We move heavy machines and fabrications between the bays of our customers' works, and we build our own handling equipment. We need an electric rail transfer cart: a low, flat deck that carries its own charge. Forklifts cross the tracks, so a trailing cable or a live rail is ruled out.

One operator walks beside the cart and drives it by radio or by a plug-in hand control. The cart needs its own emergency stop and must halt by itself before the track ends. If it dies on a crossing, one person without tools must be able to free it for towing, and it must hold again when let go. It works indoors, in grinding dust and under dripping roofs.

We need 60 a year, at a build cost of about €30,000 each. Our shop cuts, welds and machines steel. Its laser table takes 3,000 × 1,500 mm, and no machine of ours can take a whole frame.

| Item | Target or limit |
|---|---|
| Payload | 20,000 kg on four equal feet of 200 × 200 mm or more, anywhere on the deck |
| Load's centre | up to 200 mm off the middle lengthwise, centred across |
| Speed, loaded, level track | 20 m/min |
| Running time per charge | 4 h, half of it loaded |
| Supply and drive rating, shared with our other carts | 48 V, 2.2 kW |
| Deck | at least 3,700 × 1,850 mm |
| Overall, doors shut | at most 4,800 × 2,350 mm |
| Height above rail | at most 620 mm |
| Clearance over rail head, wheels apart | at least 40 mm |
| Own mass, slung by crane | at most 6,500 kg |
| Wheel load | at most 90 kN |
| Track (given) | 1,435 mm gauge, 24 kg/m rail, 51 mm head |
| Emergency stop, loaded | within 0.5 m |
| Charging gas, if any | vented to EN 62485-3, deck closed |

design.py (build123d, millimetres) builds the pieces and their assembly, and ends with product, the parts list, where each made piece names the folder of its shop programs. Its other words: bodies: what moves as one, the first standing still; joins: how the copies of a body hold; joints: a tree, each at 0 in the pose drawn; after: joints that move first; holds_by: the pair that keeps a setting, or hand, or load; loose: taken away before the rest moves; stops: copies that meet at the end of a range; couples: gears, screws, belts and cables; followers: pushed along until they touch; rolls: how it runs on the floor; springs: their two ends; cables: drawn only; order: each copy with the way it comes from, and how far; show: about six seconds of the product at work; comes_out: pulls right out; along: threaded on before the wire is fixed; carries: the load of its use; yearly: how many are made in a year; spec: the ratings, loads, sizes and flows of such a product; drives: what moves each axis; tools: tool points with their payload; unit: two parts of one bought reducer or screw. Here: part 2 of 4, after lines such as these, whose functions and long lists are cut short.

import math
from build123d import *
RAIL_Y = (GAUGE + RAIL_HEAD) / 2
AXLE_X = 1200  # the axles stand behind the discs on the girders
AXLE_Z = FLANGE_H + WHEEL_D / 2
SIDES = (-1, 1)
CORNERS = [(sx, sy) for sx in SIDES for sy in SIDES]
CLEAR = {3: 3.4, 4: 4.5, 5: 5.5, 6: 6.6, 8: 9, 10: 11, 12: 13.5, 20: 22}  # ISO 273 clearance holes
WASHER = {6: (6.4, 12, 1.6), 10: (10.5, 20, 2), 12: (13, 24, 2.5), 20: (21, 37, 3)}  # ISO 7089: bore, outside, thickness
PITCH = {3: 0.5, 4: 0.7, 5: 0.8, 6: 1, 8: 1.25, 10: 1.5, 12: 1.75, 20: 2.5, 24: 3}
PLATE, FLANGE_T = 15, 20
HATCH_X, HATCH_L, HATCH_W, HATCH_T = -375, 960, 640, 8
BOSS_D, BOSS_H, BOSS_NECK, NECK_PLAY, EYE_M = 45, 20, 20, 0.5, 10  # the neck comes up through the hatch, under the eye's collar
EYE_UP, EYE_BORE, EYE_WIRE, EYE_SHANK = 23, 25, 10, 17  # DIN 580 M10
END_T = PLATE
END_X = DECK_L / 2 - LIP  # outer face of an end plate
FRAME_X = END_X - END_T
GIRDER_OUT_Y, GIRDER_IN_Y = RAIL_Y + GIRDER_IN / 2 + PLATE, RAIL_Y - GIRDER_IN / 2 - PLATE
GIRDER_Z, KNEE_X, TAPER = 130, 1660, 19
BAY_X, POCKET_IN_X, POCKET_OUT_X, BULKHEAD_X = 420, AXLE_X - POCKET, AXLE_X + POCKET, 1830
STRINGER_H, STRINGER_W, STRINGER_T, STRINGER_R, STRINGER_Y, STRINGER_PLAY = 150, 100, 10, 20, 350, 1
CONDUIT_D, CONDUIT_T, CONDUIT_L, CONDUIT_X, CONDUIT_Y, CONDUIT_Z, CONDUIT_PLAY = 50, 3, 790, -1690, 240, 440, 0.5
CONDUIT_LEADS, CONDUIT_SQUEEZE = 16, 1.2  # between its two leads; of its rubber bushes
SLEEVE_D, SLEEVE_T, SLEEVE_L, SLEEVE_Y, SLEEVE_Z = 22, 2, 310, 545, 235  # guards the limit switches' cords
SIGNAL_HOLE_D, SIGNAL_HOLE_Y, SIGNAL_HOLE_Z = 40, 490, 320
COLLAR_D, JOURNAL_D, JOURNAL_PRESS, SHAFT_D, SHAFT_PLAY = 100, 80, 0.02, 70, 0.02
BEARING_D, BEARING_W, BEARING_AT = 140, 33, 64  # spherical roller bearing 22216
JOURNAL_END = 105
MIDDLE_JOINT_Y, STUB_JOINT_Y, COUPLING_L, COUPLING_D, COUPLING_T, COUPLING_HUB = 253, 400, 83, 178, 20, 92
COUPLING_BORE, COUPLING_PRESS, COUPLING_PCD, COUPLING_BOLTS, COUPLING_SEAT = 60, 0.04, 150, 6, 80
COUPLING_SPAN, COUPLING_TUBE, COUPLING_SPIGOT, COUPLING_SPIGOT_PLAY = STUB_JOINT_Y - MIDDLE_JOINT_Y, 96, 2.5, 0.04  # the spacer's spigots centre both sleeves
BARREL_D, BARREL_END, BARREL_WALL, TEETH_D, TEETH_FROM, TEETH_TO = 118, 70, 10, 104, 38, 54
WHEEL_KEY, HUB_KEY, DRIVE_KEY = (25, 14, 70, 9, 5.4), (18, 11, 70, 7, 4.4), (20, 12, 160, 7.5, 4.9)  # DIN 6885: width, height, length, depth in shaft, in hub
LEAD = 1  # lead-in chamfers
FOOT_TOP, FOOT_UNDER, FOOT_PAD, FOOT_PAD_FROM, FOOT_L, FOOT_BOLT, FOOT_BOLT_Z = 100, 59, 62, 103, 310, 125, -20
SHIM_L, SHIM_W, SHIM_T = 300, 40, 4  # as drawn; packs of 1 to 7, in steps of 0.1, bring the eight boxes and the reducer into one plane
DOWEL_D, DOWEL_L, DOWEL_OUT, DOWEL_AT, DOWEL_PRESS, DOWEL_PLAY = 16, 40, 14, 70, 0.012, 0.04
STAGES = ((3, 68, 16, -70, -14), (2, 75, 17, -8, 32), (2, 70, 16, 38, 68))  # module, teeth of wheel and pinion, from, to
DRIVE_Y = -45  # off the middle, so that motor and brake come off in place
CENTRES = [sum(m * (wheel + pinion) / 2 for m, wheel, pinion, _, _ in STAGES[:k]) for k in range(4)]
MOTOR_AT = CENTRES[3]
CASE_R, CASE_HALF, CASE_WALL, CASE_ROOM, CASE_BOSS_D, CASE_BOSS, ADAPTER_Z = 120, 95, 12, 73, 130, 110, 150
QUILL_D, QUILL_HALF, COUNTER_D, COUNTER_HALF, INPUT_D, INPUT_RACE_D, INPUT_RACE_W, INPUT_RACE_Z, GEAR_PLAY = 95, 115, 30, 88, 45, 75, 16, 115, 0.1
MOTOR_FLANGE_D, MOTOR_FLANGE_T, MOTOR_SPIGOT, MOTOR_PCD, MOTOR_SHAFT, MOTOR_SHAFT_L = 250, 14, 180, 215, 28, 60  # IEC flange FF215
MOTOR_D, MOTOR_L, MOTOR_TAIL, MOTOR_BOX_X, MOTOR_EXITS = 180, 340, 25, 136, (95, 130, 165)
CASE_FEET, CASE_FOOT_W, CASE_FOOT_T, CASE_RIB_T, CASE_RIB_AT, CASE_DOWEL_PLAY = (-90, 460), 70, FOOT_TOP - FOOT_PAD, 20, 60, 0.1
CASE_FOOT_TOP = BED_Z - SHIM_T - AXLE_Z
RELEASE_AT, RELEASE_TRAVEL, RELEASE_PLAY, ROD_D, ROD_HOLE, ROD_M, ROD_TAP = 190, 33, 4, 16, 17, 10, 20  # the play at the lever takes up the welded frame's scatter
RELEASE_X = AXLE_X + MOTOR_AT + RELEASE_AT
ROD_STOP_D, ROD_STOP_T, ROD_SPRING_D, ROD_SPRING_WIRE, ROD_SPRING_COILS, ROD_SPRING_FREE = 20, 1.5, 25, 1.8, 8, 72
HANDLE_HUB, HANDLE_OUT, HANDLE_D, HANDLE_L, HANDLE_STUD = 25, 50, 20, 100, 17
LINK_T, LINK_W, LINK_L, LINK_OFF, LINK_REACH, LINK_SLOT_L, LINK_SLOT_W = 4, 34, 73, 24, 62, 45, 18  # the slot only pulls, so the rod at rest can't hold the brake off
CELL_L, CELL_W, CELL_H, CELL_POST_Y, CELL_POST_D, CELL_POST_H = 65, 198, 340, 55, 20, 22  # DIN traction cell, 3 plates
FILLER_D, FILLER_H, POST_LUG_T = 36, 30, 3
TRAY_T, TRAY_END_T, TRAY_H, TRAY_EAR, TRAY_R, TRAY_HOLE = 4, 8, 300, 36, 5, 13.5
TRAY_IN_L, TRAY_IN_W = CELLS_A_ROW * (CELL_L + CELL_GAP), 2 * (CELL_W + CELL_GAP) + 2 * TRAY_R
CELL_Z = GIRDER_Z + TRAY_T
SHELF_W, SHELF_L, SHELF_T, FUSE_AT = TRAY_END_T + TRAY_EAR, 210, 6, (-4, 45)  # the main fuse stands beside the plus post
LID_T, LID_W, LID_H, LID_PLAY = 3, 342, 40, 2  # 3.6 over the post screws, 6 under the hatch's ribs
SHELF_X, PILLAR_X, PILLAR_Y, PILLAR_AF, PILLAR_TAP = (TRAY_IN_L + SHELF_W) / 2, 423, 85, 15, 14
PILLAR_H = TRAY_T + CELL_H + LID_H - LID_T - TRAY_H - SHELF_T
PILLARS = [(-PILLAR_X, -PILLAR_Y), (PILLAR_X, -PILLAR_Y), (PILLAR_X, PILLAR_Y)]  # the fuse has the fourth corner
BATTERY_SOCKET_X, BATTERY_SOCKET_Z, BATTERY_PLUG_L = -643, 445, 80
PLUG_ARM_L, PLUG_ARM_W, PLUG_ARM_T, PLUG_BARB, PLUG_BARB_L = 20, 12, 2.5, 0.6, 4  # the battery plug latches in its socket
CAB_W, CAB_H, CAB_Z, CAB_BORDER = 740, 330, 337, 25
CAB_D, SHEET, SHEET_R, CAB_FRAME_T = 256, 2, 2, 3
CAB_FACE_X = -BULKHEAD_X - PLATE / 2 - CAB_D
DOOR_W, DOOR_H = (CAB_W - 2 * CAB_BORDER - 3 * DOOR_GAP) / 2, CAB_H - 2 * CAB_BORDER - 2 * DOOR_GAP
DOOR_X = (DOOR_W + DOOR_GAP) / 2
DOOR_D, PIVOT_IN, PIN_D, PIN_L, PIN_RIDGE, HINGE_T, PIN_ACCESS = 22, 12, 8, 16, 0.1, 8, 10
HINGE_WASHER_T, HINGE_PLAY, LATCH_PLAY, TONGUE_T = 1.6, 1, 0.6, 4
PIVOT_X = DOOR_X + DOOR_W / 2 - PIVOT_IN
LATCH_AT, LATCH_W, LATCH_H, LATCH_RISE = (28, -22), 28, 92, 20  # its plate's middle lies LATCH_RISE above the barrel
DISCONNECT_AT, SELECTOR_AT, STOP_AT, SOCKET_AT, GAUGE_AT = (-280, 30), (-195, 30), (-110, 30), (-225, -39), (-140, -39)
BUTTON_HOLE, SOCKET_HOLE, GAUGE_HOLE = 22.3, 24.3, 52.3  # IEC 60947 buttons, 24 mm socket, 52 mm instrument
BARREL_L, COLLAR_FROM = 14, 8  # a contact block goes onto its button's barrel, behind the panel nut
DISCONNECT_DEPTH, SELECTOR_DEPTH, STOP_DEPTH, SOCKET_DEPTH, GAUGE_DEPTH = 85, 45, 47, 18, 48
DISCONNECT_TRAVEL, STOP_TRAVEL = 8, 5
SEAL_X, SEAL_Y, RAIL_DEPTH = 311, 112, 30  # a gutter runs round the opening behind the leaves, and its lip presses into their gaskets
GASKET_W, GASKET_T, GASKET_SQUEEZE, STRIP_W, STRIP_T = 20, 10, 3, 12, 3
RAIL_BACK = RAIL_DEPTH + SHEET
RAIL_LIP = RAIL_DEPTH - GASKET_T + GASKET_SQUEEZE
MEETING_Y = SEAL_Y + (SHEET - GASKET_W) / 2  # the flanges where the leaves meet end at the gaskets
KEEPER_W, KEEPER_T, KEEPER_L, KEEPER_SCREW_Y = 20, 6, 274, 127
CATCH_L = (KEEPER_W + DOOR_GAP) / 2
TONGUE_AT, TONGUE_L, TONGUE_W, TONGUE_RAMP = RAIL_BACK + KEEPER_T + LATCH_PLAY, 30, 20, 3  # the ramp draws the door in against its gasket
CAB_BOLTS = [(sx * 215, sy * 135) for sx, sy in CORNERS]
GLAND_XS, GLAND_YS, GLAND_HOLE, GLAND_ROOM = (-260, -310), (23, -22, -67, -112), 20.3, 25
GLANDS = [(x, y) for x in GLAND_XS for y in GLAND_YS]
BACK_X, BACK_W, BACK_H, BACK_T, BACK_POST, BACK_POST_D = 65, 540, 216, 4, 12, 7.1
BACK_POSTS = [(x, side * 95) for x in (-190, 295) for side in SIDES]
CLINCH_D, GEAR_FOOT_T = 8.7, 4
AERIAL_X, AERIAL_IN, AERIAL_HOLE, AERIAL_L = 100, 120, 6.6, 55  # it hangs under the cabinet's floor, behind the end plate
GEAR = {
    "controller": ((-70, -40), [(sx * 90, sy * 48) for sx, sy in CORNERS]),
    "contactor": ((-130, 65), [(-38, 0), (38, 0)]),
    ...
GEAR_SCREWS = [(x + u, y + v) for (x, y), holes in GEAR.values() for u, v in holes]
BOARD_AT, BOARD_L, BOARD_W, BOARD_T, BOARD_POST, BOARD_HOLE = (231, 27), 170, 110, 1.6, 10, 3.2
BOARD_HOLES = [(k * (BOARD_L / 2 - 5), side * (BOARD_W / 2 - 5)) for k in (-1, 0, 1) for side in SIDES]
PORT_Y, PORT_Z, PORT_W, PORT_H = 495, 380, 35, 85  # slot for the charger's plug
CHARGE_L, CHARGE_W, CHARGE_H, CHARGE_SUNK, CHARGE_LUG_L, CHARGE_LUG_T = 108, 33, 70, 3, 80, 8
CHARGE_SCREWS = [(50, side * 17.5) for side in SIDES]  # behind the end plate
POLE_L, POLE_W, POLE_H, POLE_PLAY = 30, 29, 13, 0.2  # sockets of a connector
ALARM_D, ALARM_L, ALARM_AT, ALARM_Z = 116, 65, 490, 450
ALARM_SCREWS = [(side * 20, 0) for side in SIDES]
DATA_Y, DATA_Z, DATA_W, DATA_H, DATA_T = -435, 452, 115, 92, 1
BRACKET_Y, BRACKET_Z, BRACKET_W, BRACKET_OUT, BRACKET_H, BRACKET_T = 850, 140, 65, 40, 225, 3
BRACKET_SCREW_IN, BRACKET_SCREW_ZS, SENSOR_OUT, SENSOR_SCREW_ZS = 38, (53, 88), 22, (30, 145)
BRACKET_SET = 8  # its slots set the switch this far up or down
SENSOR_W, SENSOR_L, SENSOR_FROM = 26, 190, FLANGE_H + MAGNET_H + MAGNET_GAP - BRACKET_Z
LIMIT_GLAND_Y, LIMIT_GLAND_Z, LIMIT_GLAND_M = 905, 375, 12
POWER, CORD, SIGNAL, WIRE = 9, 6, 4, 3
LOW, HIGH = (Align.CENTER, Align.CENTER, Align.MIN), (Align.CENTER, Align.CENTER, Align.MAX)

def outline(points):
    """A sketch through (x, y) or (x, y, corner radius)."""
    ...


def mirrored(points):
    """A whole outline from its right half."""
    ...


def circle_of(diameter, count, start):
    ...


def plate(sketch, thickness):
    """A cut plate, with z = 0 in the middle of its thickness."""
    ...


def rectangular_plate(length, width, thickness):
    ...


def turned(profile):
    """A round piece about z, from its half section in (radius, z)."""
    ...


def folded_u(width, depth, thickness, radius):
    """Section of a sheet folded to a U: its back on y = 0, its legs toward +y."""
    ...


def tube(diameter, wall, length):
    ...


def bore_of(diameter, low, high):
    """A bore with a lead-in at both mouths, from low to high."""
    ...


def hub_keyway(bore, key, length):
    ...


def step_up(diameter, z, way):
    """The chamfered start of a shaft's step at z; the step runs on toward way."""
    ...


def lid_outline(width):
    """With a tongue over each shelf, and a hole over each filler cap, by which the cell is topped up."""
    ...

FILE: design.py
def make_post_cover():
    """Stands on the cells by its two skirts, over all posts and links, and is screwed to three pillars on the tray; z = 0 is its top."""
    flat_w = LID_W - 4 * LID_T
    with BuildPart() as lid:
        with BuildSketch(Plane.YZ):
            add(folded_u(LID_W, LID_H, LID_T, LID_T))
            Rectangle(flat_w, 2 * LID_H, mode=Mode.SUBTRACT)
        extrude(amount=TRAY_IN_L / 2, both=True)
        extrude(lid_outline(flat_w), amount=LID_T, dir=(0, 0, 1))
    return lid.part


FUSE_SCREWS = [(FUSE_AT[0] + v, FUSE_AT[1] - u) for u, v in GEAR["fuse"][1]]
FUSE_SHELF_TAPS = [(at, 4) for at in FUSE_SCREWS] + [((x + SHELF_X, y), 6) for x, y in PILLARS if x < 0]
COVER_SHELF_TAPS = [((x - SHELF_X, y), 6) for x, y in PILLARS if x > 0]


def shelf_outline():
    with BuildSketch() as flat:
        RectangleRounded(SHELF_W, SHELF_L, 3)
    return flat.sketch


def shelf(taps):
    with BuildPart() as part:
        extrude(shelf_outline(), amount=SHELF_T / 2, both=True)
        for at, thread in taps:
            with Locations(at):
                Hole(thread / 2)
    return part.part


def make_fuse_shelf():
    return shelf(FUSE_SHELF_TAPS)


def make_cover_shelf():
    return shelf(COVER_SHELF_TAPS)


# ======== Cabinet

SHELL_HOLES = [(at, GLAND_HOLE) for at in GLANDS] + [(at, BACK_POST_D) for at in BACK_POSTS] + [(at, CLINCH_D) for at in CAB_BOLTS]


def make_cabinet_shell():
    """Back, roof and floor in one; z = 0 is the outside of the back."""
    with BuildPart() as shell:
        with BuildSketch(Plane.YZ):
            add(folded_u(CAB_H, CAB_D - CAB_FRAME_T, SHEET, SHEET_R))
        extrude(amount=CAB_W / 2, both=True)
        for at, diameter in SHELL_HOLES:
            with Locations(at):
                Hole(diameter / 2, SHEET)
        with Locations(*[Location((side * PIVOT_X, 0, CAB_D - PIVOT_IN), (90, 0, 0)) for side in SIDES]):  # the hinge pins are pressed in here, outside the seal, and the gutter drains
            Hole(PIN_ACCESS / 2)
        with Locations(Location((AERIAL_X, -CAB_H / 2, CAB_D - AERIAL_IN), (90, 0, 0))):
            Hole(AERIAL_HOLE / 2, SHEET)
    return shell.part


def make_cabinet_side():
    return plate(outline(mirrored([(CAB_H / 2 - SHEET, SHEET, SHEET_R), (CAB_H / 2 - SHEET, CAB_D - CAB_FRAME_T)])), SHEET)


def make_cabinet_frame():
    with BuildSketch() as flat:
        Rectangle(CAB_W, CAB_H)
        Rectangle(CAB_W - 2 * CAB_BORDER, CAB_H - 2 * CAB_BORDER, mode=Mode.SUBTRACT)
    return plate(flat.sketch, CAB_FRAME_T)


SHEET_CORNER = SHEET + SHEET_R


def upstand(x, way, height, length, catch=0):
    """A flange along y with its outer face at x, folded up from a sheet that lies on z = 0 toward way; its top may fold outward to a catch."""
    inner, foot, tip = x + way * SHEET, x + way * 2 * SHEET_CORNER, x - way * catch
    top = [(inner, height, SHEET_CORNER), (tip, height), (tip, height - SHEET), (x, height - SHEET, SHEET_R)] if catch else [(inner, height), (x, height)]
    with BuildPart() as flange:
        with BuildSketch(Plane.XZ):
            add(outline([(x, 0, SHEET_CORNER), (foot, 0), (foot, SHEET), (inner, SHEET, SHEET_R), *top]))
        extrude(amount=length / 2, both=True)
    return flange.part


# Width, length, length of the lip, and holes; the corners between the rails are welded shut.
PANEL_RAIL = (CAB_H / 2 - SHEET - SEAL_Y, CAB_W - 2 * SHEET, 2 * (SEAL_X + SHEET), [(KEEPER_SCREW_Y - SEAL_Y, 0)])
SIDE_RAIL = (CAB_W / 2 - SHEET - SEAL_X, 2 * (SEAL_Y + SHEET_CORNER), 2 * SEAL_Y, [])


def gutter_rail(width, length, lip_length, holes):
    with BuildPart() as rail:
        with Locations((SHEET_CORNER, 0)):
            Box(width - SHEET_CORNER, length, SHEET, align=(Align.MIN, Align.CENTER, Align.MIN))
        add(upstand(0, 1, RAIL_LIP, lip_length))
        for at in holes:
            with Locations(at):
                Hole(CLEAR[5] / 2)
    return rail.part


def make_panel_rail():
    return gutter_rail(*PANEL_RAIL)


def make_side_rail():
    return gutter_rail(*SIDE_RAIL)


KEEPER_SCREWS = [(0, side * KEEPER_SCREW_Y) for side in SIDES]


def make_latch_keeper():
    """Both leaves shut onto it, and the latch's tongue turns in behind it; it unscrews to let the backplate out."""
    with BuildPart() as keeper:
        Box(KEEPER_W, KEEPER_L, KEEPER_T)
        with Locations(*KEEPER_SCREWS):
            Hole(2.5)  # M5
    return keeper.part


def hinge_lug_outline():
    side, front = CAB_W / 2 - SHEET - PIVOT_X, CAB_FRAME_T - PIVOT_IN
    return outline([(side, front), (side, PIVOT_IN), (-PIVOT_IN, PIVOT_IN, 5), (-PIVOT_IN, front)])


def make_hinge_lug():
    with BuildPart() as lug:
        extrude(hinge_lug_outline(), amount=HINGE_T / 2, both=True)
        Hole(PIN_D / 2)
    return lug.part


# The side on which a leaf meets the other, the height of its flange there, and its catch
DOOR_LEAF, PANEL_LEAF = (-1, RAIL_DEPTH, 0), (1, RAIL_BACK, CATCH_L)
DOOR_PIN_HOLE = PIN_D + 0.5


def leaf_edge(meets):
    """Beyond the ends of the meeting flange and their reliefs, the face runs out flat."""
    start, end = MEETING_Y + SHEET, DOOR_H / 2 - SHEET_CORNER
    with BuildSketch() as edge:
        with Locations(*[(meets * (DOOR_W / 2 - SHEET_CORNER), side * (start + end) / 2) for side in SIDES]):
            Rectangle(2 * SHEET_CORNER, end - start)
    return edge.sketch


def leaf(cutouts, meets, height, catch):
    """A tray with four flanges, on two pins; z = 0 is its face, and its flanges stand toward +z, into the cabinet."""
    with BuildPart() as tray:
        with BuildSketch(Plane.YZ):
            add(folded_u(DOOR_H, DOOR_D, SHEET, SHEET_R))
        extrude(amount=DOOR_W / 2 - SHEET_CORNER, both=True)
        add(upstand(-meets * DOOR_W / 2, meets, DOOR_D, DOOR_H - 2 * SHEET_CORNER))
        add(upstand(meets * DOOR_W / 2, -meets, height, 2 * MEETING_Y, catch))
        extrude(leaf_edge(meets), amount=SHEET, dir=(0, 0, 1))
        extrude(cutouts, amount=SHEET, dir=(0, 0, 1), mode=Mode.SUBTRACT)
        with Locations(Location((meets * (DOOR_X - PIVOT_X), 0, PIVOT_IN), (90, 0, 0))):
            Hole(DOOR_PIN_HOLE / 2)
    return tray.part


def panel_cutouts():
    with BuildSketch() as holes:
        for (x, y), diameter in ((DISCONNECT_AT, BUTTON_HOLE), (SELECTOR_AT, BUTTON_HOLE), (STOP_AT, BUTTON_HOLE), (SOCKET_AT, SOCKET_HOLE), (GAUGE_AT, GAUGE_HOLE)):
            with Locations((x + DOOR_X, -y)):
                Circle(diameter / 2)
        with Locations((SELECTOR_AT[0] + DOOR_X, -SELECTOR_AT[1])):
            Rectangle(3.2, 13, align=(Align.CENTER, Align.MAX))  # notch for the selector's lug
    return holes.sketch


def make_control_panel():
    """Swings out once the door is open; the shut door holds it by its catch."""
    return leaf(panel_cutouts(), *PANEL_LEAF)


def door_cutouts():
    with BuildSketch() as hole:
        with Locations((LATCH_AT[0] - DOOR_X, -LATCH_AT[1])):
            Circle(9.6)
            Rectangle(16.2, 20, mode=Mode.INTERSECT)  # double-D for a 19 mm lock barrel
    return hole.sketch


def make_door():
    return leaf(door_cutouts(), *DOOR_LEAF)


BOARD_POSTS = [(BOARD_AT[0] + x, BOARD_AT[1] + y) for x, y in BOARD_HOLES]
BACK_TAPS = [(at, 4) for at in GEAR_SCREWS] + [(at, 3) for at in BOARD_POSTS]


def backplate_outline():
    with BuildSketch() as flat:
        with Locations((BACK_X, 0)):
            RectangleRounded(BACK_W, BACK_H, 5)
        with Locations(*BACK_POSTS):
            Circle(CLEAR[5] / 2, mode=Mode.SUBTRACT)
    return flat.sketch


def make_backplate():
    with BuildPart() as back:
        extrude(backplate_outline(), amount=BACK_T / 2, both=True)
        for at, thread in BACK_TAPS:
            with Locations(at):
                Hole(thread / 2)
    return back.part


def make_relay_board():
    with BuildPart() as board:
        with BuildSketch():
            Rectangle(BOARD_L, BOARD_W)
            with Locations(*BOARD_HOLES):
                Circle(BOARD_HOLE / 2, mode=Mode.SUBTRACT)
        extrude(amount=BOARD_T)
    return board.part


def make_data_plate():
    with BuildSketch() as flat:
        RectangleRounded(DATA_W, DATA_H, 2)
    return plate(flat.sketch, DATA_T)


def make_switch_bracket():
    """An angle along y: one leg lies on z = 0 toward +x, the other stands up at x = 0."""
    t = BRACKET_T
    with BuildPart() as bracket:
        with BuildSketch(Plane.XZ):
            add(outline([(0, 0, 2 * t), (BRACKET_W, 0), (BRACKET_W, t), (t, t, t), (t, BRACKET_OUT), (0, BRACKET_OUT)]))
        extrude(amount=BRACKET_H, dir=(0, 1, 0))
        with BuildSketch():
            with Locations(*[(BRACKET_SCREW_IN, z) for z in BRACKET_SCREW_ZS]):
                SlotCenterToCenter(2 * BRACKET_SET, CLEAR[6], rotation=90)
        extrude(amount=t, mode=Mode.SUBTRACT)
        with Locations(*[Location((0, z, SENSOR_OUT), (0, 90, 0)) for z in SENSOR_SCREW_ZS]):
            Hole(CLEAR[4] / 2, t)
    return bracket.part


def make_rear_switch_bracket():
    with BuildPart() as bracket:
        add(make_switch_bracket())
        mirror(about=Plane.YZ, mode=Mode.REPLACE)
    return bracket.part


# ======== Bought: fasteners

HEX = {10: (16, 6.4, 8.4), 12: (18, 7.5, 10.8), 20: (30, 12.5, 18)}  # across flats, head, nut
CAP = {3: (5.5, 2.5), 4: (7, 3), 5: (8.5, 4), 6: (10, 5)}  # head, key
BUTTON = {6: (10.5, 3.3, 4), 8: (14, 4.4, 5)}  # head, its height, key


def hexagon(across_flats, height, z=0):
    with BuildPart() as prism:
        with BuildSketch(Plane.XY.offset(z)):
            RegularPolygon(across_flats / 2, 6, major_radius=False)
        extrude(amount=height)
    return prism.part


def make_hex_bolt(m, length):
    with BuildPart() as bolt:
        Cylinder(m / 2, length, align=HIGH)
        chamfer(bolt.edges().group_by(Axis.Z)[0], 0.6)
        add(hexagon(HEX[m][0], HEX[m][1]))
    return bolt.part


def make_lock_nut(m):
    across, _, height = HEX[m]
    with BuildPart() as nut:
        add(hexagon(across, height))
        with Locations((0, 0, height)):
            Cone(0.47 * across, 0.4 * across, height / 3, align=LOW)  # holds the nylon ring
        Hole(m / 2)
    return nut.part


def make_weld_nut():
    with BuildPart() as nut:
        add(hexagon(17, 8))
        Hole(5)
    return nut.part


def make_cap_screw(m, length):
    with BuildPart() as screw:
        Cylinder(m / 2, length, align=HIGH)
        chamfer(screw.edges().group_by(Axis.Z)[0], 0.1 * m)
        Cylinder(CAP[m][0] / 2, m, align=LOW)
        chamfer(screw.edges().group_by(Axis.Z)[-1], 0.1 * m)
        add(hexagon(CAP[m][1], m, 0.45 * m), mode=Mode.SUBTRACT)
    return screw.part


def make_button_screw(m, length):
    head, height, key = BUTTON[m]
    with BuildPart() as screw:
        with BuildSketch(Plane.XZ):
            with BuildLine():
                Polyline((0.4 * m, height), (0, height), (0, -length), (0.4 * m, -length), (m / 2, 0.1 * m - length), (m / 2, 0), (head / 2, 0), (head / 2, 0.15 * height))
                RadiusArc((head / 2, 0.15 * height), (0.4 * m, height), -0.6 * head)
            make_face()
        revolve(axis=Axis.Z)
        add(hexagon(key, height, 0.4 * height), mode=Mode.SUBTRACT)
    return screw.part


def make_dowel():
    with BuildPart() as dowel:
        Cylinder((DOWEL_D + DOWEL_PRESS) / 2, DOWEL_L, align=LOW)
        chamfer(dowel.edges().filter_by(GeomType.CIRCLE), LEAD)
    return dowel.part


def make_cover_screw():
    with BuildPart() as screw:
        add(turned([(0, 0), (8.96, 0), (4, -4.96), (4, -19.2), (3.2, -20), (0, -20)]))
        add(hexagon(5, 3.5, -3.5), mode=Mode.SUBTRACT)
    return screw.part


def make_ring(bore, outside, thickness):
    """Washers, sleeves and standoffs."""
    return tube(outside, (outside - bore) / 2, thickness)


def make_clinch_nut():
    return turned([(3, -0.9), (CLINCH_D / 2, -0.9), (CLINCH_D / 2, 0), (5.5, 0), (5.5, 4), (3, 4)])


def make_board_post():
    with BuildPart() as post:
        add(hexagon(5.5, BOARD_POST))
        Cylinder(1.5, 6, align=HIGH)
        with Locations((0, 0, BOARD_POST)):
            Hole(1.5, 7)
    return post.part


def make_cover_pillar():
    with BuildPart() as pillar:
        add(hexagon(PILLAR_AF, PILLAR_H))
        Cylinder(3, SHELF_T, align=HIGH)
        with Locations((0, 0, PILLAR_H)):
            Hole(3, PILLAR_TAP)
    return pillar.part


def make_hinge_pin():
    # The three ridges that its grooves raise are drawn as a thicker half
    r, ridge = PIN_D / 2, (PIN_D + PIN_RIDGE) / 2
    return turned([(0, 0), (r - 0.6, 0), (r, 0.6), (r, PIN_L / 2), (ridge, PIN_L / 2), (ridge, PIN_L), (0, PIN_L)])


def make_key(key):
    """Its underside is x = 0, its length along z."""
    with BuildPart() as part:
        with BuildSketch(Plane.YZ):
            SlotOverall(key[2], key[0], rotation=90)
        extrude(amount=key[1])
        chamfer(part.faces().filter_by(Axis.X).edges(), 0.5)
    return part.part


def make_circlip(groove, thickness, width, lug, gap, eye):
    inner, across = groove / 2, gap / 2 + eye
    with BuildPart() as ring:
        with BuildSketch():
            with Locations((0, 0.2 * width)):
                Circle(inner + 0.8 * width)
            with Locations((-across, -0.6 * inner), (across, -0.6 * inner)):
                Rectangle(2 * eye, inner + lug, align=(Align.CENTER, Align.MAX))
            Circle(inner + lug, mode=Mode.INTERSECT)
            Circle(inner, mode=Mode.SUBTRACT)
            Rectangle(gap, inner + 2 * lug, align=(Align.CENTER, Align.MAX), mode=Mode.SUBTRACT)
            down = math.sqrt((inner + lug - eye) ** 2 - across**2)
            with Locations((-across, -down), (across, -down)):
                Circle(eye / 2, mode=Mode.SUBTRACT)  # for the pliers
        extrude(amount=thickness)
    return ring.part


def make_eye_bolt():
    with BuildPart() as bolt:
        add(turned([(0, -EYE_SHANK), *step_up(EYE_M, -EYE_SHANK, 1), (EYE_M / 2, 0), (12.5, 0), (12.5, 3.6), (2.8, 8), (0, 8)]))
        with Locations(Location((0, 0, EYE_UP), (90, 0, 0))):
            Torus((EYE_BORE + EYE_WIRE) / 2, EYE_WIRE / 2)
    return bolt.part


def make_grease_nipple():
    with BuildPart() as nipple:
        add(turned([(1, -5.5), (2.4, -5.5), (3, -4.9), (3, 3), (2.45, 4.4), (2.45, 5.8), (3.25, 6.8), (3.25, 7.9), (1.6, 10.5), (0, 10.5), (0, 3), (1, 3)]))
        add(hexagon(7, 3))
    return nipple.part


# ======== Bought: running gear and drive

def make_bearing_inner():
    r = JOURNAL_D / 2
    return turned([(r, 0, 2), (r, BEARING_W, 2), (49, BEARING_W), (49, BEARING_W - 2), (58, BEARING_W - 2), (58, 2), (49, 2), (49, 0)])  # rollers and cage are drawn as a plain ring


def make_bearing_outer():
    r = BEARING_D / 2
    return turned([(r, 0, 2), (r, BEARING_W, 2), (62, BEARING_W), (62, BEARING_W - 2), (58.05, BEARING_W - 2), (58.05, 2), (62, 2), (62, 0)])


def make_shaft_seal(shaft, outside, width):
    """Its closed back lies on z = 0."""
    # Drawn as fitted; the rubber skin is 0.3 over its bore before it is pressed in
    r, room = shaft / 2, (outside - shaft) / 2
    ring = [(0.93, 0), (1, 0.1), (1, 0.9), (0.93, 1), (0.76, 1), (0.72, 0.95), (0.72, 0.28)]
    lip = [(0.3, 0.28), (0.25, 0.42), (0.3, 0.56), (0.4, 0.66), (0.36, 0.88), (0.3, 0.95), (0.23, 0.95), (0, 0.72), (0.205, 0.28), (0.22, 0)]
    return turned([(r + a * room, b * width) for a, b in ring] + [(r + a * width, b * width) for a, b in lip])


COUPLING_HOLES = circle_of(COUPLING_PCD, COUPLING_BOLTS, 30)
COUPLING_FLANGE = [(BARREL_D / 2, COUPLING_T, 3), *step_up(COUPLING_D, COUPLING_T, -1), *step_up(COUPLING_D, 0, 1)[::-1]]  # its joint face lies on z = 0


def flanged(profile):
    with BuildPart() as part:
        add(turned(profile))
        with Locations(*COUPLING_HOLES):
            Hole(CLEAR[12] / 2)
    return part.part


def make_coupling_spacer():
    spigot = (TEETH_D + GEAR_PLAY - COUPLING_SPIGOT_PLAY) / 2
    end = [*COUPLING_FLANGE, (spigot, 0), (spigot, LEAD / 2 - COUPLING_SPIGOT), (spigot - LEAD / 2, -COUPLING_SPIGOT), (COUPLING_TUBE / 2, -COUPLING_SPIGOT)]
    return flanged(end + [(p[0], COUPLING_SPAN - p[1], *p[2:]) for p in reversed(end)])


def make_coupling_sleeve():
    # Its teeth and the gear hub's crowned ones are drawn as plain rings
    teeth, seal, wall = (TEETH_D + GEAR_PLAY) / 2, (COUPLING_HUB + GEAR_PLAY) / 2, BARREL_END - BARREL_WALL
    return flanged([(teeth, 0), (teeth, wall), (seal, wall), (seal, BARREL_END), *step_up(BARREL_D, BARREL_END, -1), *COUPLING_FLANGE])


def make_coupling_gear_hub():
    face, r = COUPLING_L - COUPLING_SEAT, COUPLING_HUB / 2
    with BuildPart() as hub:
        add(turned(bore_of(COUPLING_BORE, face, COUPLING_L) + step_up(COUPLING_HUB, COUPLING_L, -1) + [(r, TEETH_TO), (TEETH_D / 2, TEETH_TO), (TEETH_D / 2, TEETH_FROM), (r, TEETH_FROM), (r, face)]))
        add(hub_keyway(COUPLING_BORE, HUB_KEY, 2 * COUPLING_L), mode=Mode.SUBTRACT)
    return hub.part


MOTOR_HOLES = circle_of(MOTOR_PCD, 4, 45)


def make_reducer_case():
    with BuildPart() as case:
        with BuildSketch(Plane.XY.offset(-CASE_HALF)):
            with Locations((MOTOR_AT / 2, 0)):
                SlotCenterToCenter(MOTOR_AT, 2 * CASE_R)
        extrude(amount=2 * CASE_HALF)
        fillet(case.faces().filter_by(Axis.Z).edges(), 6)
        Cylinder(CASE_BOSS_D / 2, 2 * CASE_BOSS)
        for x, shaft, way in zip(CASE_FEET, (0, MOTOR_AT), SIDES):  # each foot stands on two ribs
            under, wall = CASE_FOOT_TOP - CASE_FOOT_T, CASE_R - CASE_WALL / 2
            with BuildSketch(*[Plane.XY.offset(side * CASE_RIB_AT) for side in SIDES]):
                add(outline([(x + way * CASE_FOOT_W / 2, under), (x - way * CASE_FOOT_W / 2, under), (shaft, wall), (shaft + way * wall, 0)]))
            extrude(amount=CASE_RIB_T / 2, both=True)
            with Locations(Location((x, CASE_FOOT_TOP, 0), (-90, 0, 0))):
                Box(CASE_FOOT_W, SHIM_L, CASE_FOOT_T, align=HIGH)
                with Locations(*[(0, side * FOOT_BOLT) for side in SIDES]):
                    Hole(CLEAR[20] / 2, CASE_FOOT_T)
                with Locations((0, DOWEL_AT)):
                    CounterSinkHole((DOWEL_D + CASE_DOWEL_PLAY) / 2, DOWEL_D / 2 + LEAD, DOWEL_OUT, 90)
        with Locations((MOTOR_AT, 0, CASE_ROOM)):
            Cylinder(MOTOR_FLANGE_D / 2, ADAPTER_Z - CASE_ROOM, align=LOW)
        with Locations(Location((CENTRES[1], CASE_R, 0), (-90, 0, 0))):  # breather
            add(hexagon(22, 8))
            Cylinder(8, 16, align=LOW)
        with Locations(Location((MOTOR_AT + CASE_R - 1, 0, 0), (0, 90, 0))):  # oil level plug
            add(hexagon(22, 9))
        with BuildSketch(Plane.XY.offset(-CASE_ROOM)):  # oil bath
            with Locations((MOTOR_AT / 2, 0)):
                SlotCenterToCenter(MOTOR_AT, 2 * (CASE_R - CASE_WALL))
        extrude(amount=2 * CASE_ROOM, mode=Mode.SUBTRACT)
        Hole((QUILL_D + GEAR_PLAY) / 2)
        with Locations(*[(x, 0) for x in CENTRES[1:3]]):
            Cylinder((COUNTER_D + GEAR_PLAY) / 2, 2 * COUNTER_HALF + GEAR_PLAY, mode=Mode.SUBTRACT)
        with Locations((MOTOR_AT, 0, ADAPTER_Z)):
            Cylinder((INPUT_D + GEAR_PLAY) / 2, ADAPTER_Z - CASE_ROOM, align=HIGH, mode=Mode.SUBTRACT)
            Cylinder(MOTOR_SPIGOT / 2 + 0.02, 5, align=HIGH, mode=Mode.SUBTRACT)
            with Locations(*MOTOR_HOLES):
                Hole(6, 26)
        with Locations((MOTOR_AT, 0, INPUT_RACE_Z)):
            Cylinder((INPUT_RACE_D + GEAR_PLAY) / 2, INPUT_RACE_W + GEAR_PLAY, mode=Mode.SUBTRACT)
    return case.part


def gear_blank(stage, which):
    # A wheel (1) or pinion (2) of that stage, drawn without teeth at its pitch circle
    module, start, end = STAGES[stage][0], *STAGES[stage][3:]
    with BuildPart() as gear:
        with Locations((0, 0, start)):
            Cylinder(module * STAGES[stage][which] / 2 - GEAR_PLAY, end - start, align=LOW)
    return gear.part


def make_reducer_output():
    with BuildPart() as quill:
        Cylinder(QUILL_D / 2, 2 * QUILL_HALF)
        add(gear_blank(0, 1))
        with Locations((0, 0, -CASE_ROOM + GEAR_PLAY), (0, 0, CASE_ROOM - GEAR_PLAY - 3)):
            Cylinder(QUILL_D / 2 + 5, 3, align=LOW)  # shoulders at its bearings
        Hole(SHAFT_D / 2)
        add(hub_keyway(SHAFT_D, DRIVE_KEY, 2 * QUILL_HALF), mode=Mode.SUBTRACT, rotation=(0, 0, 90))
    return quill.part


def make_countershaft(stage):
    with BuildPart() as shaft:
        Cylinder(COUNTER_D / 2, 2 * COUNTER_HALF)
        add(gear_blank(stage - 1, 2))
        add(gear_blank(stage, 1))
    return shaft.part


def make_reducer_input():
    with BuildPart() as pinion:
        add(gear_blank(2, 2))
        with Locations((0, 0, STAGES[2][4])):
            Cylinder(COUNTER_D / 2, 2, align=LOW)
        with Locations((0, 0, STAGES[2][4] + 2)):
            Cylinder(INPUT_D / 2, ADAPTER_Z - STAGES[2][4] - 8, align=LOW)
        with Locations((0, 0, INPUT_RACE_Z)):
            Cylinder(INPUT_RACE_D / 2, INPUT_RACE_W)  # its locating bearing
        with Locations((0, 0, ADAPTER_Z - MOTOR_SHAFT_L - 1)):
            Cylinder(MOTOR_SHAFT / 2, MOTOR_SHAFT_L, align=LOW, mode=Mode.SUBTRACT)
            Box(8, MOTOR_SHAFT / 2 + 3.3, MOTOR_SHAFT_L, align=(Align.CENTER, Align.MIN, Align.MIN), mode=Mode.SUBTRACT)
    return pinion.part


BRAKE_D, BRAKE_L, BRAKE_PCD, BRAKE_FLANGE, BRAKE_DISC, BRAKE_PLATE, BRAKE_GAP, BRAKE_HUB, BRAKE_HUB_L, BRAKE_SLEEVE = 148, 63.9, 132, 9, 10, 8, 0.3, 42, 25, 11
BRAKE_HOLES, BRAKE_COIL_Z = circle_of(BRAKE_PCD, 3, 180), BRAKE_FLANGE + BRAKE_DISC + BRAKE_PLATE + BRAKE_GAP
YOKE_Z, YOKE_R, YOKE_T, YOKE_W, YOKE_PIN, YOKE_PIN_L, LEVER_L, LEVER_D, LEVER_SWING = 50, 78, 4, 16, 8, 12, 230, 10, 10  # its hand release points to the cabinet end
YOKE_PINS = [Location((0, side * YOKE_R, YOKE_Z), (side * 90, 0, 0)) for side in SIDES]

ROD_Y = DRIVE_Y + ADAPTER_Z + MOTOR_L + YOKE_Z - LEVER_D / 2 - RELEASE_PLAY + LINK_REACH  # the pull rod's inner end
ROD_L, ROD_SPRING_L = GIRDER_OUT_Y - ROD_Y, GIRDER_IN_Y - ROD_Y
ROD_STOP_L = ROD_SPRING_L - RELEASE_TRAVEL


def make_motor_stator():
    with BuildPart() as stator:
        Cylinder(MOTOR_FLANGE_D / 2, MOTOR_FLANGE_T, align=LOW)
        Cylinder(MOTOR_SPIGOT / 2, 4, align=HIGH)
        Cylinder(MOTOR_D / 2, MOTOR_L, align=LOW)
        chamfer(stator.edges().group_by(Axis.Z)[-1], 5)
        with Locations((0, 0, MOTOR_EXITS[1])):  # terminal box with its three glands
            Box(MOTOR_BOX_X - 12, 90, 120, align=(Align.MIN, Align.CENTER, Align.CENTER))
        with Locations(*[Location((MOTOR_BOX_X, 0, z), (0, 90, 0)) for z in MOTOR_EXITS]):
            Cylinder(12, 12, align=HIGH)
        with Locations(Location((0, 0, MOTOR_L - 55), (0, 90, 0))):  # brush caps, level so that both are free
            Cylinder(16, MOTOR_D + 16)
        with Locations((0, 0, 25)):
            Cylinder(61, MOTOR_L - 50, align=LOW, mode=Mode.SUBTRACT)  # bore of the magnets
        Hole(15.05)
        with Locations(*MOTOR_HOLES):
            Hole(7.25, MOTOR_FLANGE_T)
        with Locations(*[(x, y, MOTOR_L) for x, y in BRAKE_HOLES]):
            Hole(3, 16)
    return stator.part


def make_motor_rotor():
    front, rear, tail = MOTOR_SHAFT / 2, MOTOR_TAIL / 2, MOTOR_L + BRAKE_FLANGE + BRAKE_HUB_L + 2
    with BuildPart() as rotor:
        add(turned([(0, -MOTOR_SHAFT_L), (front - LEAD, -MOTOR_SHAFT_L), (front, LEAD - MOTOR_SHAFT_L), (front, 0), (15, 0), (15, 25.1), (20, 25.1), (20, 45), (60, 55), (60, 240), (38, 255), (38, 305),
                    (20, 305), (20, MOTOR_L - 25.1), (15, MOTOR_L - 25.1), (15, MOTOR_L + BRAKE_FLANGE), (rear, MOTOR_L + BRAKE_FLANGE), (rear, tail - LEAD), (rear - LEAD, tail), (0, tail)]))
        for radius, z, length in ((front, -MOTOR_SHAFT_L / 2 - 2, 48), (rear, MOTOR_L + BRAKE_FLANGE + BRAKE_HUB_L / 2, 20)):  # its two keys, 8 x 7
            with Locations((0, 0, z)):
                Box(8, radius + 3, length, align=(Align.CENTER, Align.MIN, Align.CENTER))
    return rotor.part


def make_brake_body():
    with BuildPart() as body:
        with Locations((0, 0, BRAKE_COIL_Z)):
            Cylinder(BRAKE_D / 2, BRAKE_L - BRAKE_COIL_Z, align=LOW)
        chamfer(body.edges().group_by(Axis.Z)[-1], 1.5)
        Cylinder(BRAKE_D / 2, BRAKE_FLANGE, align=LOW)
        with Locations((0, 0, BRAKE_FLANGE + BRAKE_DISC)):
            Cylinder(BRAKE_D / 2 - 1, BRAKE_PLATE + BRAKE_GAP, align=LOW)  # armature, drawn pulled in and as one with the coil
        with Locations(*BRAKE_HOLES):
            Cylinder(BRAKE_SLEEVE / 2, BRAKE_COIL_Z, align=LOW)
            Hole(3.2)
        Hole(BRAKE_HUB / 2 + 3)
        with Locations(*YOKE_PINS):
            Cylinder((YOKE_PIN + GEAR_PLAY) / 2, YOKE_PIN_L + GEAR_PLAY, align=LOW, mode=Mode.SUBTRACT)
    return body.part


def make_brake_lever():
    """Draws the armature off the disc, so that a dead cart can be towed; the brake's springs take it back."""
    with BuildPart() as lever:
        with BuildSketch(Plane.XY.offset(YOKE_Z)):
            Circle(YOKE_R + YOKE_T)
            Circle(YOKE_R, mode=Mode.SUBTRACT)
            with Locations((-YOKE_W / 2, 0)):
                Rectangle(LEVER_L, 3 * YOKE_R, align=(Align.MIN, Align.CENTER), mode=Mode.INTERSECT)
        extrude(amount=YOKE_W / 2, both=True)
        with Locations(*YOKE_PINS):
            Cylinder(YOKE_PIN / 2, YOKE_PIN_L, align=LOW)
            Cylinder(YOKE_PIN / 2, YOKE_T / 2, align=HIGH)
        with Locations(Location((LEVER_L, 0, YOKE_Z), (0, 90, 0))):
            Cylinder(LEVER_D / 2, LEVER_L - YOKE_R, align=HIGH)
    return lever.part


def make_release_handle():
    """Its hub's face lies on z = 0."""
    with BuildPart() as handle:
        add(turned([(0, -HANDLE_STUD), *step_up(ROD_M, -HANDLE_STUD, 1), (ROD_M / 2, 0), (HANDLE_HUB / 2, 0), (HANDLE_HUB / 2, HANDLE_OUT + HANDLE_HUB / 2, 2), (0, HANDLE_OUT + HANDLE_HUB / 2)]))
        with Locations(Location((0, 0, HANDLE_OUT), (90, 0, 0))):
            add(turned([(0, -HANDLE_L / 2), (HANDLE_D / 2, -HANDLE_L / 2, 5), (HANDLE_D / 2, HANDLE_L / 2, 5), (0, HANDLE_L / 2)]))
    return handle.part


def make_brake_disc():
    with BuildPart() as disc:
        with Locations((0, 0, BRAKE_FLANGE + BRAKE_DISC / 2)):
            Cylinder((BRAKE_PCD - BRAKE_SLEEVE) / 2 - 3, BRAKE_DISC - 2 * BRAKE_GAP)  # drawn running free
        with Locations((0, 0, BRAKE_FLANGE)):
            Cylinder(BRAKE_HUB / 2, BRAKE_HUB_L, align=LOW)
            Hole(MOTOR_TAIL / 2)
            Box(8, MOTOR_TAIL / 2 + 3.3, BRAKE_HUB_L, align=(Align.CENTER, Align.MIN, Align.MIN), mode=Mode.SUBTRACT)
    return disc.part


# ======== The brake's pull rod

def make_release_rod():
    with BuildPart() as rod:
        Cylinder(ROD_D / 2, ROD_L, align=LOW)
        with Locations(Rot(180, 0, 0), Pos(0, 0, ROD_L)):
            Hole(ROD_M / 2, ROD_TAP)
            Hole((ROD_M - PITCH[ROD_M]) / 2, ROD_TAP + 3 * PITCH[ROD_M])
    return rod.part


def make_release_link():
    """An angle: its foot lies on the rod's end at z = 0, and the brake's lever passes through the slot in its leg."""
    t, inner = LINK_T, LINK_T - LINK_OFF
    with BuildPart() as angle:
        with BuildSketch(Plane.XZ):
            add(outline([(-LINK_OFF, 0, 2 * t), (LINK_W / 2, 0), (LINK_W / 2, t), (inner, t, t), (inner, LINK_L), (-LINK_OFF, LINK_L)]))
        extrude(amount=LINK_W / 2, both=True)
        Hole(CLEAR[ROD_M] / 2)
        with BuildSketch(Plane.YZ.offset(-LINK_OFF)):
            with Locations((0, LINK_REACH - LINK_SLOT_L / 2)):
                SlotOverall(LINK_SLOT_L, LINK_SLOT_W, rotation=90)
        extrude(amount=t, mode=Mode.SUBTRACT)
    return angle.part


def make_release_stop():
    """Guides the spring, and ends the pull before the brake's lever is strained."""
    return tube(ROD_STOP_D, ROD_STOP_T, ROD_STOP_L)


def make_release_spring():
    return tube(ROD_SPRING_D, ROD_SPRING_WIRE, ROD_SPRING_L)


# ======== Bought: battery and electrics

def make_cell():
    # Each post is drawn as one with its link's lug, its washer and the head of its M10 screw
    head = hexagon(*HEX[10][:2], CELL_POST_H + POST_LUG_T + WASHER[10][2])
    with BuildPart() as cell:
        with BuildSketch():
            RectangleRounded(CELL_L, CELL_W, 5)
        extrude(amount=CELL_H)
        with Locations(*[(0, side * CELL_POST_Y, CELL_H) for side in SIDES]):  # plus is at +y
            Cylinder(CELL_POST_D / 2, CELL_POST_H + POST_LUG_T + WASHER[10][2], align=LOW)
            add(head)
        with Locations((0, 0, CELL_H)):
            Cylinder(FILLER_D / 2, FILLER_H, align=LOW)  # filler cap
    return cell.part


# Terminals of the switchgear, from the middle of each unit's base
TERMINALS = {
    "controller": {"B+": (-60, 25, 70), "B-": (-65, -25, 70), "M1": (-25, -25, 70), "M2": (15, -25, 70), "key": (25, 25, 62), "plug": (55, 25, 66)},
    "contactor": {"in": (-16, 6, 75), "out": (16, 6, 75), "coil": (0, -17, 68)},
    "fuse": {"in": (28, 0, 34), "out": (-28, 0, 34)},
    "converter": {"in+": (-22, 22, 40), "in-": (-22, -22, 40), "out": (22, 0, 40)},
    "receiver": {"plug": (20, -20, 53), "aerial": (-20, -20, 53)},
    "charge fuse": {"+": (-18, 9, 36), "-": (-18, -9, 36), "cord": (18, 0, 36)},
}


def switchgear(name, foot, body, stud):
    """A housing (length, width, height) on a foot with its screw holes, and its terminals on top."""
    with BuildPart() as unit:
        with BuildSketch():
            RectangleRounded(*foot, 4)
        extrude(amount=GEAR_FOOT_T)
        if body:
            with BuildSketch():
                RectangleRounded(*body[:2], 4)
            extrude(amount=body[2])
        for x, y, z in TERMINALS[name].values():
            with Locations((x, y)):
                Cylinder(stud / 2, z, align=LOW)
        with Locations(*[(x, y, GEAR_FOOT_T) for x, y in GEAR[name][1]]):
            Hole(CLEAR[4] / 2)
            Cylinder(5, 80, align=LOW, mode=Mode.SUBTRACT)
    return unit.part


def make_speed_controller():
    return switchgear("controller", (198, 114), (164, 108, 56), 14)


def make_contactor():
    return switchgear("contactor", (90, 50), (60, 48, 60), 10)


def make_fuse_holder():
    return switchgear("fuse", (110, 32), (80, 30, 22), 10)


def make_converter():
    return switchgear("converter", (100, 74), (74, 74, 32), 8)


def make_receiver():
    return switchgear("receiver", (76, 102), (74, 74, 45), 10)


def make_charge_fuse():
    return switchgear("charge fuse", (90, 38), (60, 36, 28), 10)


MOUTH_X, CONNECTOR_Z = CHARGE_SUNK - END_T, (CHARGE_LUG_T + CHARGE_W) / 2
POLES = [(MOUTH_X, side * CHARGE_H / 4, CONNECTOR_Z) for side in SIDES]
ALONG_X = (Align.MIN, Align.CENTER, Align.CENTER)


def make_charge_connector():
    """Drawn in its lug's frame, with its mouth toward -x."""
    with BuildPart() as connector:
        with Locations((MOUTH_X, 0, CONNECTOR_Z)):
            Box(CHARGE_L, CHARGE_H, CHARGE_W, align=ALONG_X)
        fillet(connector.edges().filter_by(Axis.X), 2)
        with Locations(*POLES):
            Box(POLE_L, POLE_W, POLE_H, align=ALONG_X, mode=Mode.SUBTRACT)
        with Locations((MOUTH_X + PLUG_ARM_L - POLE_PLAY, CHARGE_H / 2, CONNECTOR_Z)):  # for a plug's latch
            Box(PLUG_BARB_L + 2 * POLE_PLAY, 2 * (PLUG_BARB + POLE_PLAY), PLUG_ARM_W + 2 * POLE_PLAY, align=ALONG_X, mode=Mode.SUBTRACT)
        with Locations(*CHARGE_SCREWS):
            Hole(CLEAR[6] / 2)
    return connector.part


def make_battery_plug():
    with BuildPart() as plug:
        with Locations((MOUTH_X - BATTERY_PLUG_L, 0, CONNECTOR_Z)):
            Box(BATTERY_PLUG_L, CHARGE_H, CHARGE_W, align=ALONG_X)
        fillet(plug.edges().filter_by(Axis.X), 2)
        with Locations(*POLES):
            Box(POLE_L - POLE_PLAY, POLE_W - POLE_PLAY, POLE_H - POLE_PLAY, align=ALONG_X)
        with BuildSketch(Plane((MOUTH_X, CHARGE_H / 2, CONNECTOR_Z))):
            tip = PLUG_ARM_L + PLUG_BARB_L
            add(outline([(-PLUG_ARM_L, 0), (PLUG_ARM_L, 0), (PLUG_ARM_L, -PLUG_BARB), (tip, 0), (tip, PLUG_ARM_T), (-PLUG_ARM_L, PLUG_ARM_T)]))
        extrude(amount=PLUG_ARM_W / 2, both=True)
    return plug.part


def make_door_gasket():
    """Runs round three sides of a leaf and butts on its fellow at x = 0."""
    inner = SEAL_X + (SHEET - GASKET_W) / 2
    half = [(inner, MEETING_Y), (0, MEETING_Y), (0, MEETING_Y + GASKET_W), (inner + GASKET_W, MEETING_Y + GASKET_W)]
    return plate(outline(half + [(x, -y) for x, y in reversed(half)]), GASKET_T)


def make_meeting_strip():
    """Stuck on the panel's flange; the door's flange squeezes it."""
    return rectangular_plate(STRIP_W, 2 * MEETING_Y, STRIP_T)


def make_gland(m=20):
    r, bore = m / 2, m / 4
    with BuildPart() as gland:
        add(turned([(bore, -8), (r - 0.7, -8), (r, -7.3), (r, 0), (r + 2, 0), (r + 2, 27, bore), (bore, 27)]))
        add(hexagon(m + 5, 6.5))
        add(hexagon(m + 5, 10, 7.5))
        Hole(bore)
    return gland.part


def make_grommet():
    groove, bore = SIGNAL_HOLE_D / 2, SIGNAL_HOLE_D / 2 - 3
    half = [(bore, PLATE / 2 + 2, 1), (groove + 1.5, PLATE / 2 + 2), (groove + 1.5, PLATE / 2), (groove, PLATE / 2)]
    return turned(half + [(p[0], -p[1], *p[2:]) for p in reversed(half)])


def make_tube_bush(diameter, wall, squeeze=0.3):
    """Guards a cable from the cut end of a tube, which lies below z = 0."""
    r, bore = diameter / 2, diameter / 2 - wall - 2
    return turned([(bore, -12), (r - wall - 0.5, -12), (r - wall + squeeze, -10), (r - wall + squeeze, 0), (r, 0), (r, 3, 1), (bore, 3, 1.5)])


def make_conduit_bush():
    """Shuts the conduit round its two leads."""
    with BuildPart() as bush:
        add(make_tube_bush(CONDUIT_D, CONDUIT_T, CONDUIT_SQUEEZE))
        Cylinder(CONDUIT_D / 2 - CONDUIT_T - 1, 10, align=HIGH)
        with Locations(*[(side * CONDUIT_LEADS / 2, 0) for side in SIDES]):
            Hole(POWER / 2)
    return bush.part


def make_aerial_socket():
    """z = 0 is the outside of the cabinet's floor."""
    with BuildPart() as socket:
        add(hexagon(9, 3, -SHEET - 3))
        with Locations((0, 0, -SHEET)):
            Cylinder(6.35 / 2, 9, align=LOW)  # SMA, 1/4-36
            Cylinder(2.5, 12, align=HIGH)
    return socket.part


def make_aerial_nut():
    with BuildPart() as nut:
        add(hexagon(8, 2))
        Hole(6.35 / 2)
    return nut.part


def make_aerial():
    return turned([(6.35 / 2, 2), (5.5, 2), (5.5, 14), (4, AERIAL_L, 3), (0, AERIAL_L), (0, 8), (6.35 / 2, 8)])


def make_gland_nut():
    with BuildPart() as nut:
        add(hexagon(26, 6, -SHEET - 6))
        Hole(10)
    return nut.part


def make_panel_nut(thread, outside):
    with BuildPart() as nut:
        with Locations((0, 0, -SHEET)):
            Cylinder(outside / 2, 5, align=HIGH)
            with PolarLocations(outside / 2 + 0.3, 12):
                Hole(1.2)  # for the ring spanner
        Hole(thread / 2)
    return nut.part


def make_stop_body():
    return turned([(0, -BARREL_L), (11, -BARREL_L), (11, 0), (14.75, 0), (14.75, 11, 1.2), (9.15, 11), (9.15, 5), (0, 5)])


def make_stop_head():
    return turned([(0, 10), (9, 10), (9, 20), (20, 20, 1.5), (20, 39, 9.5), (0, 39)])


def make_contact_block(depth):
    with BuildPart() as block:
        with Locations((0, 0, -COLLAR_FROM)):
            Box(29.5, 29.5, BARREL_L + 6 - COLLAR_FROM, align=HIGH)
            Hole(11, BARREL_L - COLLAR_FROM)
        with Locations((0, 0, -BARREL_L)):
            Box(20, 38, depth - BARREL_L, align=HIGH)  # two contacts
    return block.part


def make_selector_body():
    with BuildPart() as head:
        add(turned([(0, -BARREL_L), (11, -BARREL_L), (11, 0), (15, 0), (15, 7.5), (13.5, 9), (11.65, 9), (11.65, 2), (0, 2)]))
        with Locations((0, 11.5, 0)):
            Box(3, 2.4, 1.6, align=HIGH)  # lug in the hole's notch
    return head.part


def make_selector_handle():
    with BuildPart() as handle:
        with Locations((0, 0, 2)):
            Cylinder(11.5, 7.5, align=LOW)
        with BuildSketch(Plane.XY.offset(9.3)):
            RectangleRounded(8, 27, 3.5, rotation=45)
        extrude(amount=15.7, taper=3)
    return handle.part


def make_disconnect_body():
    return turned([(0, -BARREL_L), (11, -BARREL_L), (11, 0), (16, 0), (16, 4), (13.5, 5), (13.5, 24, 1), (8.15, 24), (8.15, 24 - 2 - DISCONNECT_TRAVEL), (0, 24 - 2 - DISCONNECT_TRAVEL)])


def make_disconnect_knob():
    return turned([(0, 22), (8, 22), (8, 24 + DISCONNECT_TRAVEL), (14, 24 + DISCONNECT_TRAVEL), (15, 40, 3), (29, 42, 2), (29, 51, 5), (14, 56, 40), (0, 56)])


def make_disconnect_contacts():
    with BuildPart() as block:
        with BuildSketch(Plane.XY.offset(-BARREL_L)):
            RectangleRounded(56, 64, 5)
        extrude(amount=-58)
        with Locations((0, 0, -COLLAR_FROM)):
            Cylinder(16, BARREL_L - COLLAR_FROM, align=HIGH)
            Hole(11, BARREL_L - COLLAR_FROM)
        with Locations(*[(0, side * 17, -BARREL_L) for side in SIDES]):
            Cylinder(5, DISCONNECT_DEPTH - BARREL_L, align=HIGH)  # M10 studs
    return block.part


SOCKET_PINS, SOCKET_FLOOR, SOCKET_OUT, BRIDGE_FROM, BRIDGE_TO = [(0, 0), *circle_of(12, 7, 0)], 6, 16, 9, 20


def make_pendant_socket():
    with BuildPart() as socket:
        add(turned([(0, -SOCKET_DEPTH), (12, -SOCKET_DEPTH), (12, 0), (15, 0), (15, 3), (12, 3), (12, SOCKET_OUT), (9.5, SOCKET_OUT), (9.5, SOCKET_FLOOR), (0, SOCKET_FLOOR)]))
        with Locations(*[(x, y, SOCKET_FLOOR) for x, y in SOCKET_PINS]):
            Cylinder(0.75, 9, align=LOW)
    return socket.part


def make_bridging_plug():
    """Takes the pendant's place, and closes the stop loop while no pendant is plugged in."""
    with BuildPart() as plug:
        add(turned([(0, BRIDGE_FROM), (9.3, BRIDGE_FROM), (9.3, SOCKET_OUT), (12, SOCKET_OUT), (12, BRIDGE_FROM), (13.5, BRIDGE_FROM), (13.5, BRIDGE_TO, 1.5), (0, BRIDGE_TO)]))
        with Locations(*[(x, y, BRIDGE_FROM) for x, y in SOCKET_PINS]):
            Hole(0.75, SOCKET_OUT - BRIDGE_FROM)
    return plug.part


def make_battery_gauge():
    return turned([(0, -GAUGE_DEPTH), (26, -GAUGE_DEPTH), (26, 0), (29, 0), (29, 5, 3), (23, 5), (22, 3), (0, 3)])


def make_latch_body():
    """A flush cabinet latch: an oblong plate with its release button, and a 19 mm barrel."""
    with BuildPart() as body:
        with BuildSketch():
            with Locations((0, LATCH_RISE)):
                SlotOverall(LATCH_H, LATCH_W, rotation=90)
        extrude(amount=4)
        chamfer(body.edges().group_by(Axis.Z)[-1], 1)
        with BuildSketch(Plane.XY.offset(4)):
            with Locations((0, LATCH_RISE + 14)):
                SlotOverall(48, 14, rotation=90)
        extrude(amount=-2, mode=Mode.SUBTRACT)
        with Locations((0, LATCH_RISE + 30, 2)):
            Cylinder(5, 3, align=LOW)
        with BuildSketch():
            Circle(9.5)
            Rectangle(16, 20, mode=Mode.INTERSECT)
        extrude(amount=0.2 - TONGUE_AT)
        Hole(6.55)
    return body.part


def make_latch_tongue():
    with BuildPart() as tongue:
        with Locations((0, 0, 4)):
            Cylinder(6.5, TONGUE_AT + TONGUE_RAMP + 4, align=HIGH)
            Box(2.3, 7.8, 24, mode=Mode.SUBTRACT)  # keyway
        with BuildSketch(Plane.XY.offset(-TONGUE_AT - TONGUE_RAMP)) as cam:
            with Locations((-TONGUE_L, 0)):
                RectangleRounded(TONGUE_L + TONGUE_W / 2, TONGUE_W, 7, align=(Align.MIN, Align.CENTER))
        extrude(amount=TONGUE_RAMP, taper=60)
        extrude(cam.sketch, amount=TONGUE_RAMP - TONGUE_T)
        add(hexagon(8, 3.5, -TONGUE_AT - TONGUE_T - 3.5))
    return tongue.part


def make_latch_nut():
    with BuildPart() as nut:
        add(hexagon(22, 3, -SHEET - 3))
        Hole(9.5)
    return nut.part


def make_alarm():
    """Its back lies on z = 0."""
    with BuildPart() as alarm:
        add(turned([(0, 0), (35, 0), (35, 40), (ALARM_D / 2, ALARM_L - 5), (ALARM_D / 2, ALARM_L), (ALARM_D / 2 - 2, ALARM_L), (15, 40), (0, 40)]))
        with Locations(*ALARM_SCREWS):
            Hole(3, 18)
    return alarm.part


def make_limit_switch():
    """Drawn in the front bracket's frame. Its tip passes over its magnet, which is anchored beside the track and opens it until the cart comes back."""
    with BuildPart() as switch:
        with Locations((0, SENSOR_FROM, SENSOR_OUT)):
            Box(SENSOR_W, SENSOR_L, SENSOR_W, align=(Align.MAX, Align.MIN, Align.CENTER))
        fillet(switch.edges().filter_by(Axis.Y), 2)
        with Locations(*[Location((0, z, SENSOR_OUT), (0, 90, 0)) for z in SENSOR_SCREW_ZS]):
            Hole(2, 12)
    return switch.part


# ======== Places

def frame(origin, x_dir, z_dir):
    return Location(Plane(origin, x_dir, z_dir))


def along(x, y, way=1, z=0):
    """An upright plate that runs along the cart, its x toward way."""
    return frame((x, y, z), (way, 0, 0), (0, -way, 0))


def across(x, y=0, way=1, z=0):
    """An upright plate that runs across the cart, its x toward way."""
    return frame((x, y, z), (0, way, 0), (way, 0, 0))


def on_axle(sx, y, way):
    """On an axle's line, with x up and z toward way."""
    return frame((sx * AXLE_X, y, AXLE_Z), (0, 0, 1), (0, way, 0))


FLIP = Rot(180, 0, 0)
STUBS = [on_axle(sx, sy * RAIL_Y, sy) for sx, sy in CORNERS]
BOX_WAYS = [(sx, sy, way) for sx, sy in CORNERS for way in (sy, -sy)]  # the outer box of each wheel, then its inner one
BOXES = [on_axle(sx, sy * RAIL_Y + way * JOURNAL_END, way) for sx, sy, way in BOX_WAYS]
OPEN_BOXES, BLIND_BOXES = (2, 4), (1, 3, 5, 6, 7, 8)  # a stub axle passes through the first two
HUBS = [on_axle(-1, sy * y, way) for sy in SIDES for y, way in ((STUB_JOINT_Y, sy), (MIDDLE_JOINT_Y, -sy))]  # on the stub, then on the middle shaft
DRIVE = frame((-AXLE_X, DRIVE_Y, AXLE_Z), (-1, 0, 0), (0, 1, 0))
MOTOR = DRIVE * Pos(MOTOR_AT, 0, ADAPTER_Z)
BRAKE = MOTOR * Pos(0, 0, MOTOR_L)
# The soles of the eight boxes, then of the reducer's two feet: z up, y toward the dowel
SOLES = [place * Location((FOOT_TOP, 0, FOOT_BOLT_Z), (0, 90, 0)) for place in BOXES] + [DRIVE * Location((x, CASE_FOOT_TOP, 0), (-90, 0, 0)) for x in CASE_FEET]
FOOT_BOLTS = [place * Pos(0, side * FOOT_BOLT, -CASE_FOOT_T) * FLIP for place in SOLES for side in SIDES]
ROD = frame((-RELEASE_X, ROD_Y, AXLE_Z), (0, 0, 1), (0, 1, 0))
LID = Pos(HATCH_X, 0, CELL_Z + CELL_H + LID_H)
SHELF, REAR_SHELF = (Pos(HATCH_X + sx * SHELF_X, 0, GIRDER_Z + TRAY_H + SHELF_T) for sx in SIDES)
MAIN_FUSE = SHELF * Location((*FUSE_AT, 0), (0, 0, -90))
BATTERY_SOCKET = along(BATTERY_SOCKET_X, STRINGER_Y - (STRINGER_W + CHARGE_LUG_T) / 2, z=BATTERY_SOCKET_Z)
CONDUIT, SLEEVE = across(CONDUIT_X, CONDUIT_Y, z=CONDUIT_Z), along(SLEEVE_D / 2 - FRAME_X, SLEEVE_Y, -1, SLEEVE_Z)
CABINET = frame((CAB_FACE_X, 0, CAB_Z), (0, -1, 0), (-1, 0, 0))
BRACKET, REAR_BRACKET = (across(sx * END_X, BRACKET_Y, sx, BRACKET_Z) for sx in SIDES)
SWITCHES = [BRACKET, Pos(2 * (END_X + SENSOR_OUT), 0, 0) * BRACKET]
BRACKET_SCREWS = [place * Pos(hand * BRACKET_SCREW_IN, z, BRACKET_T) for place, hand in ((BRACKET, 1), (REAR_BRACKET, -1)) for z in BRACKET_SCREW_ZS]
ALARM = across(-BULKHEAD_X - PLATE / 2, ALARM_AT, -1, ALARM_Z)
CHARGE = along(-FRAME_X, PORT_Y + (CHARGE_W + CHARGE_LUG_T) / 2, z=PORT_Z)
LIMIT_GLANDS = [across(sx * FRAME_X, LIMIT_GLAND_Y, -sx, LIMIT_GLAND_Z) for sx in SIDES]
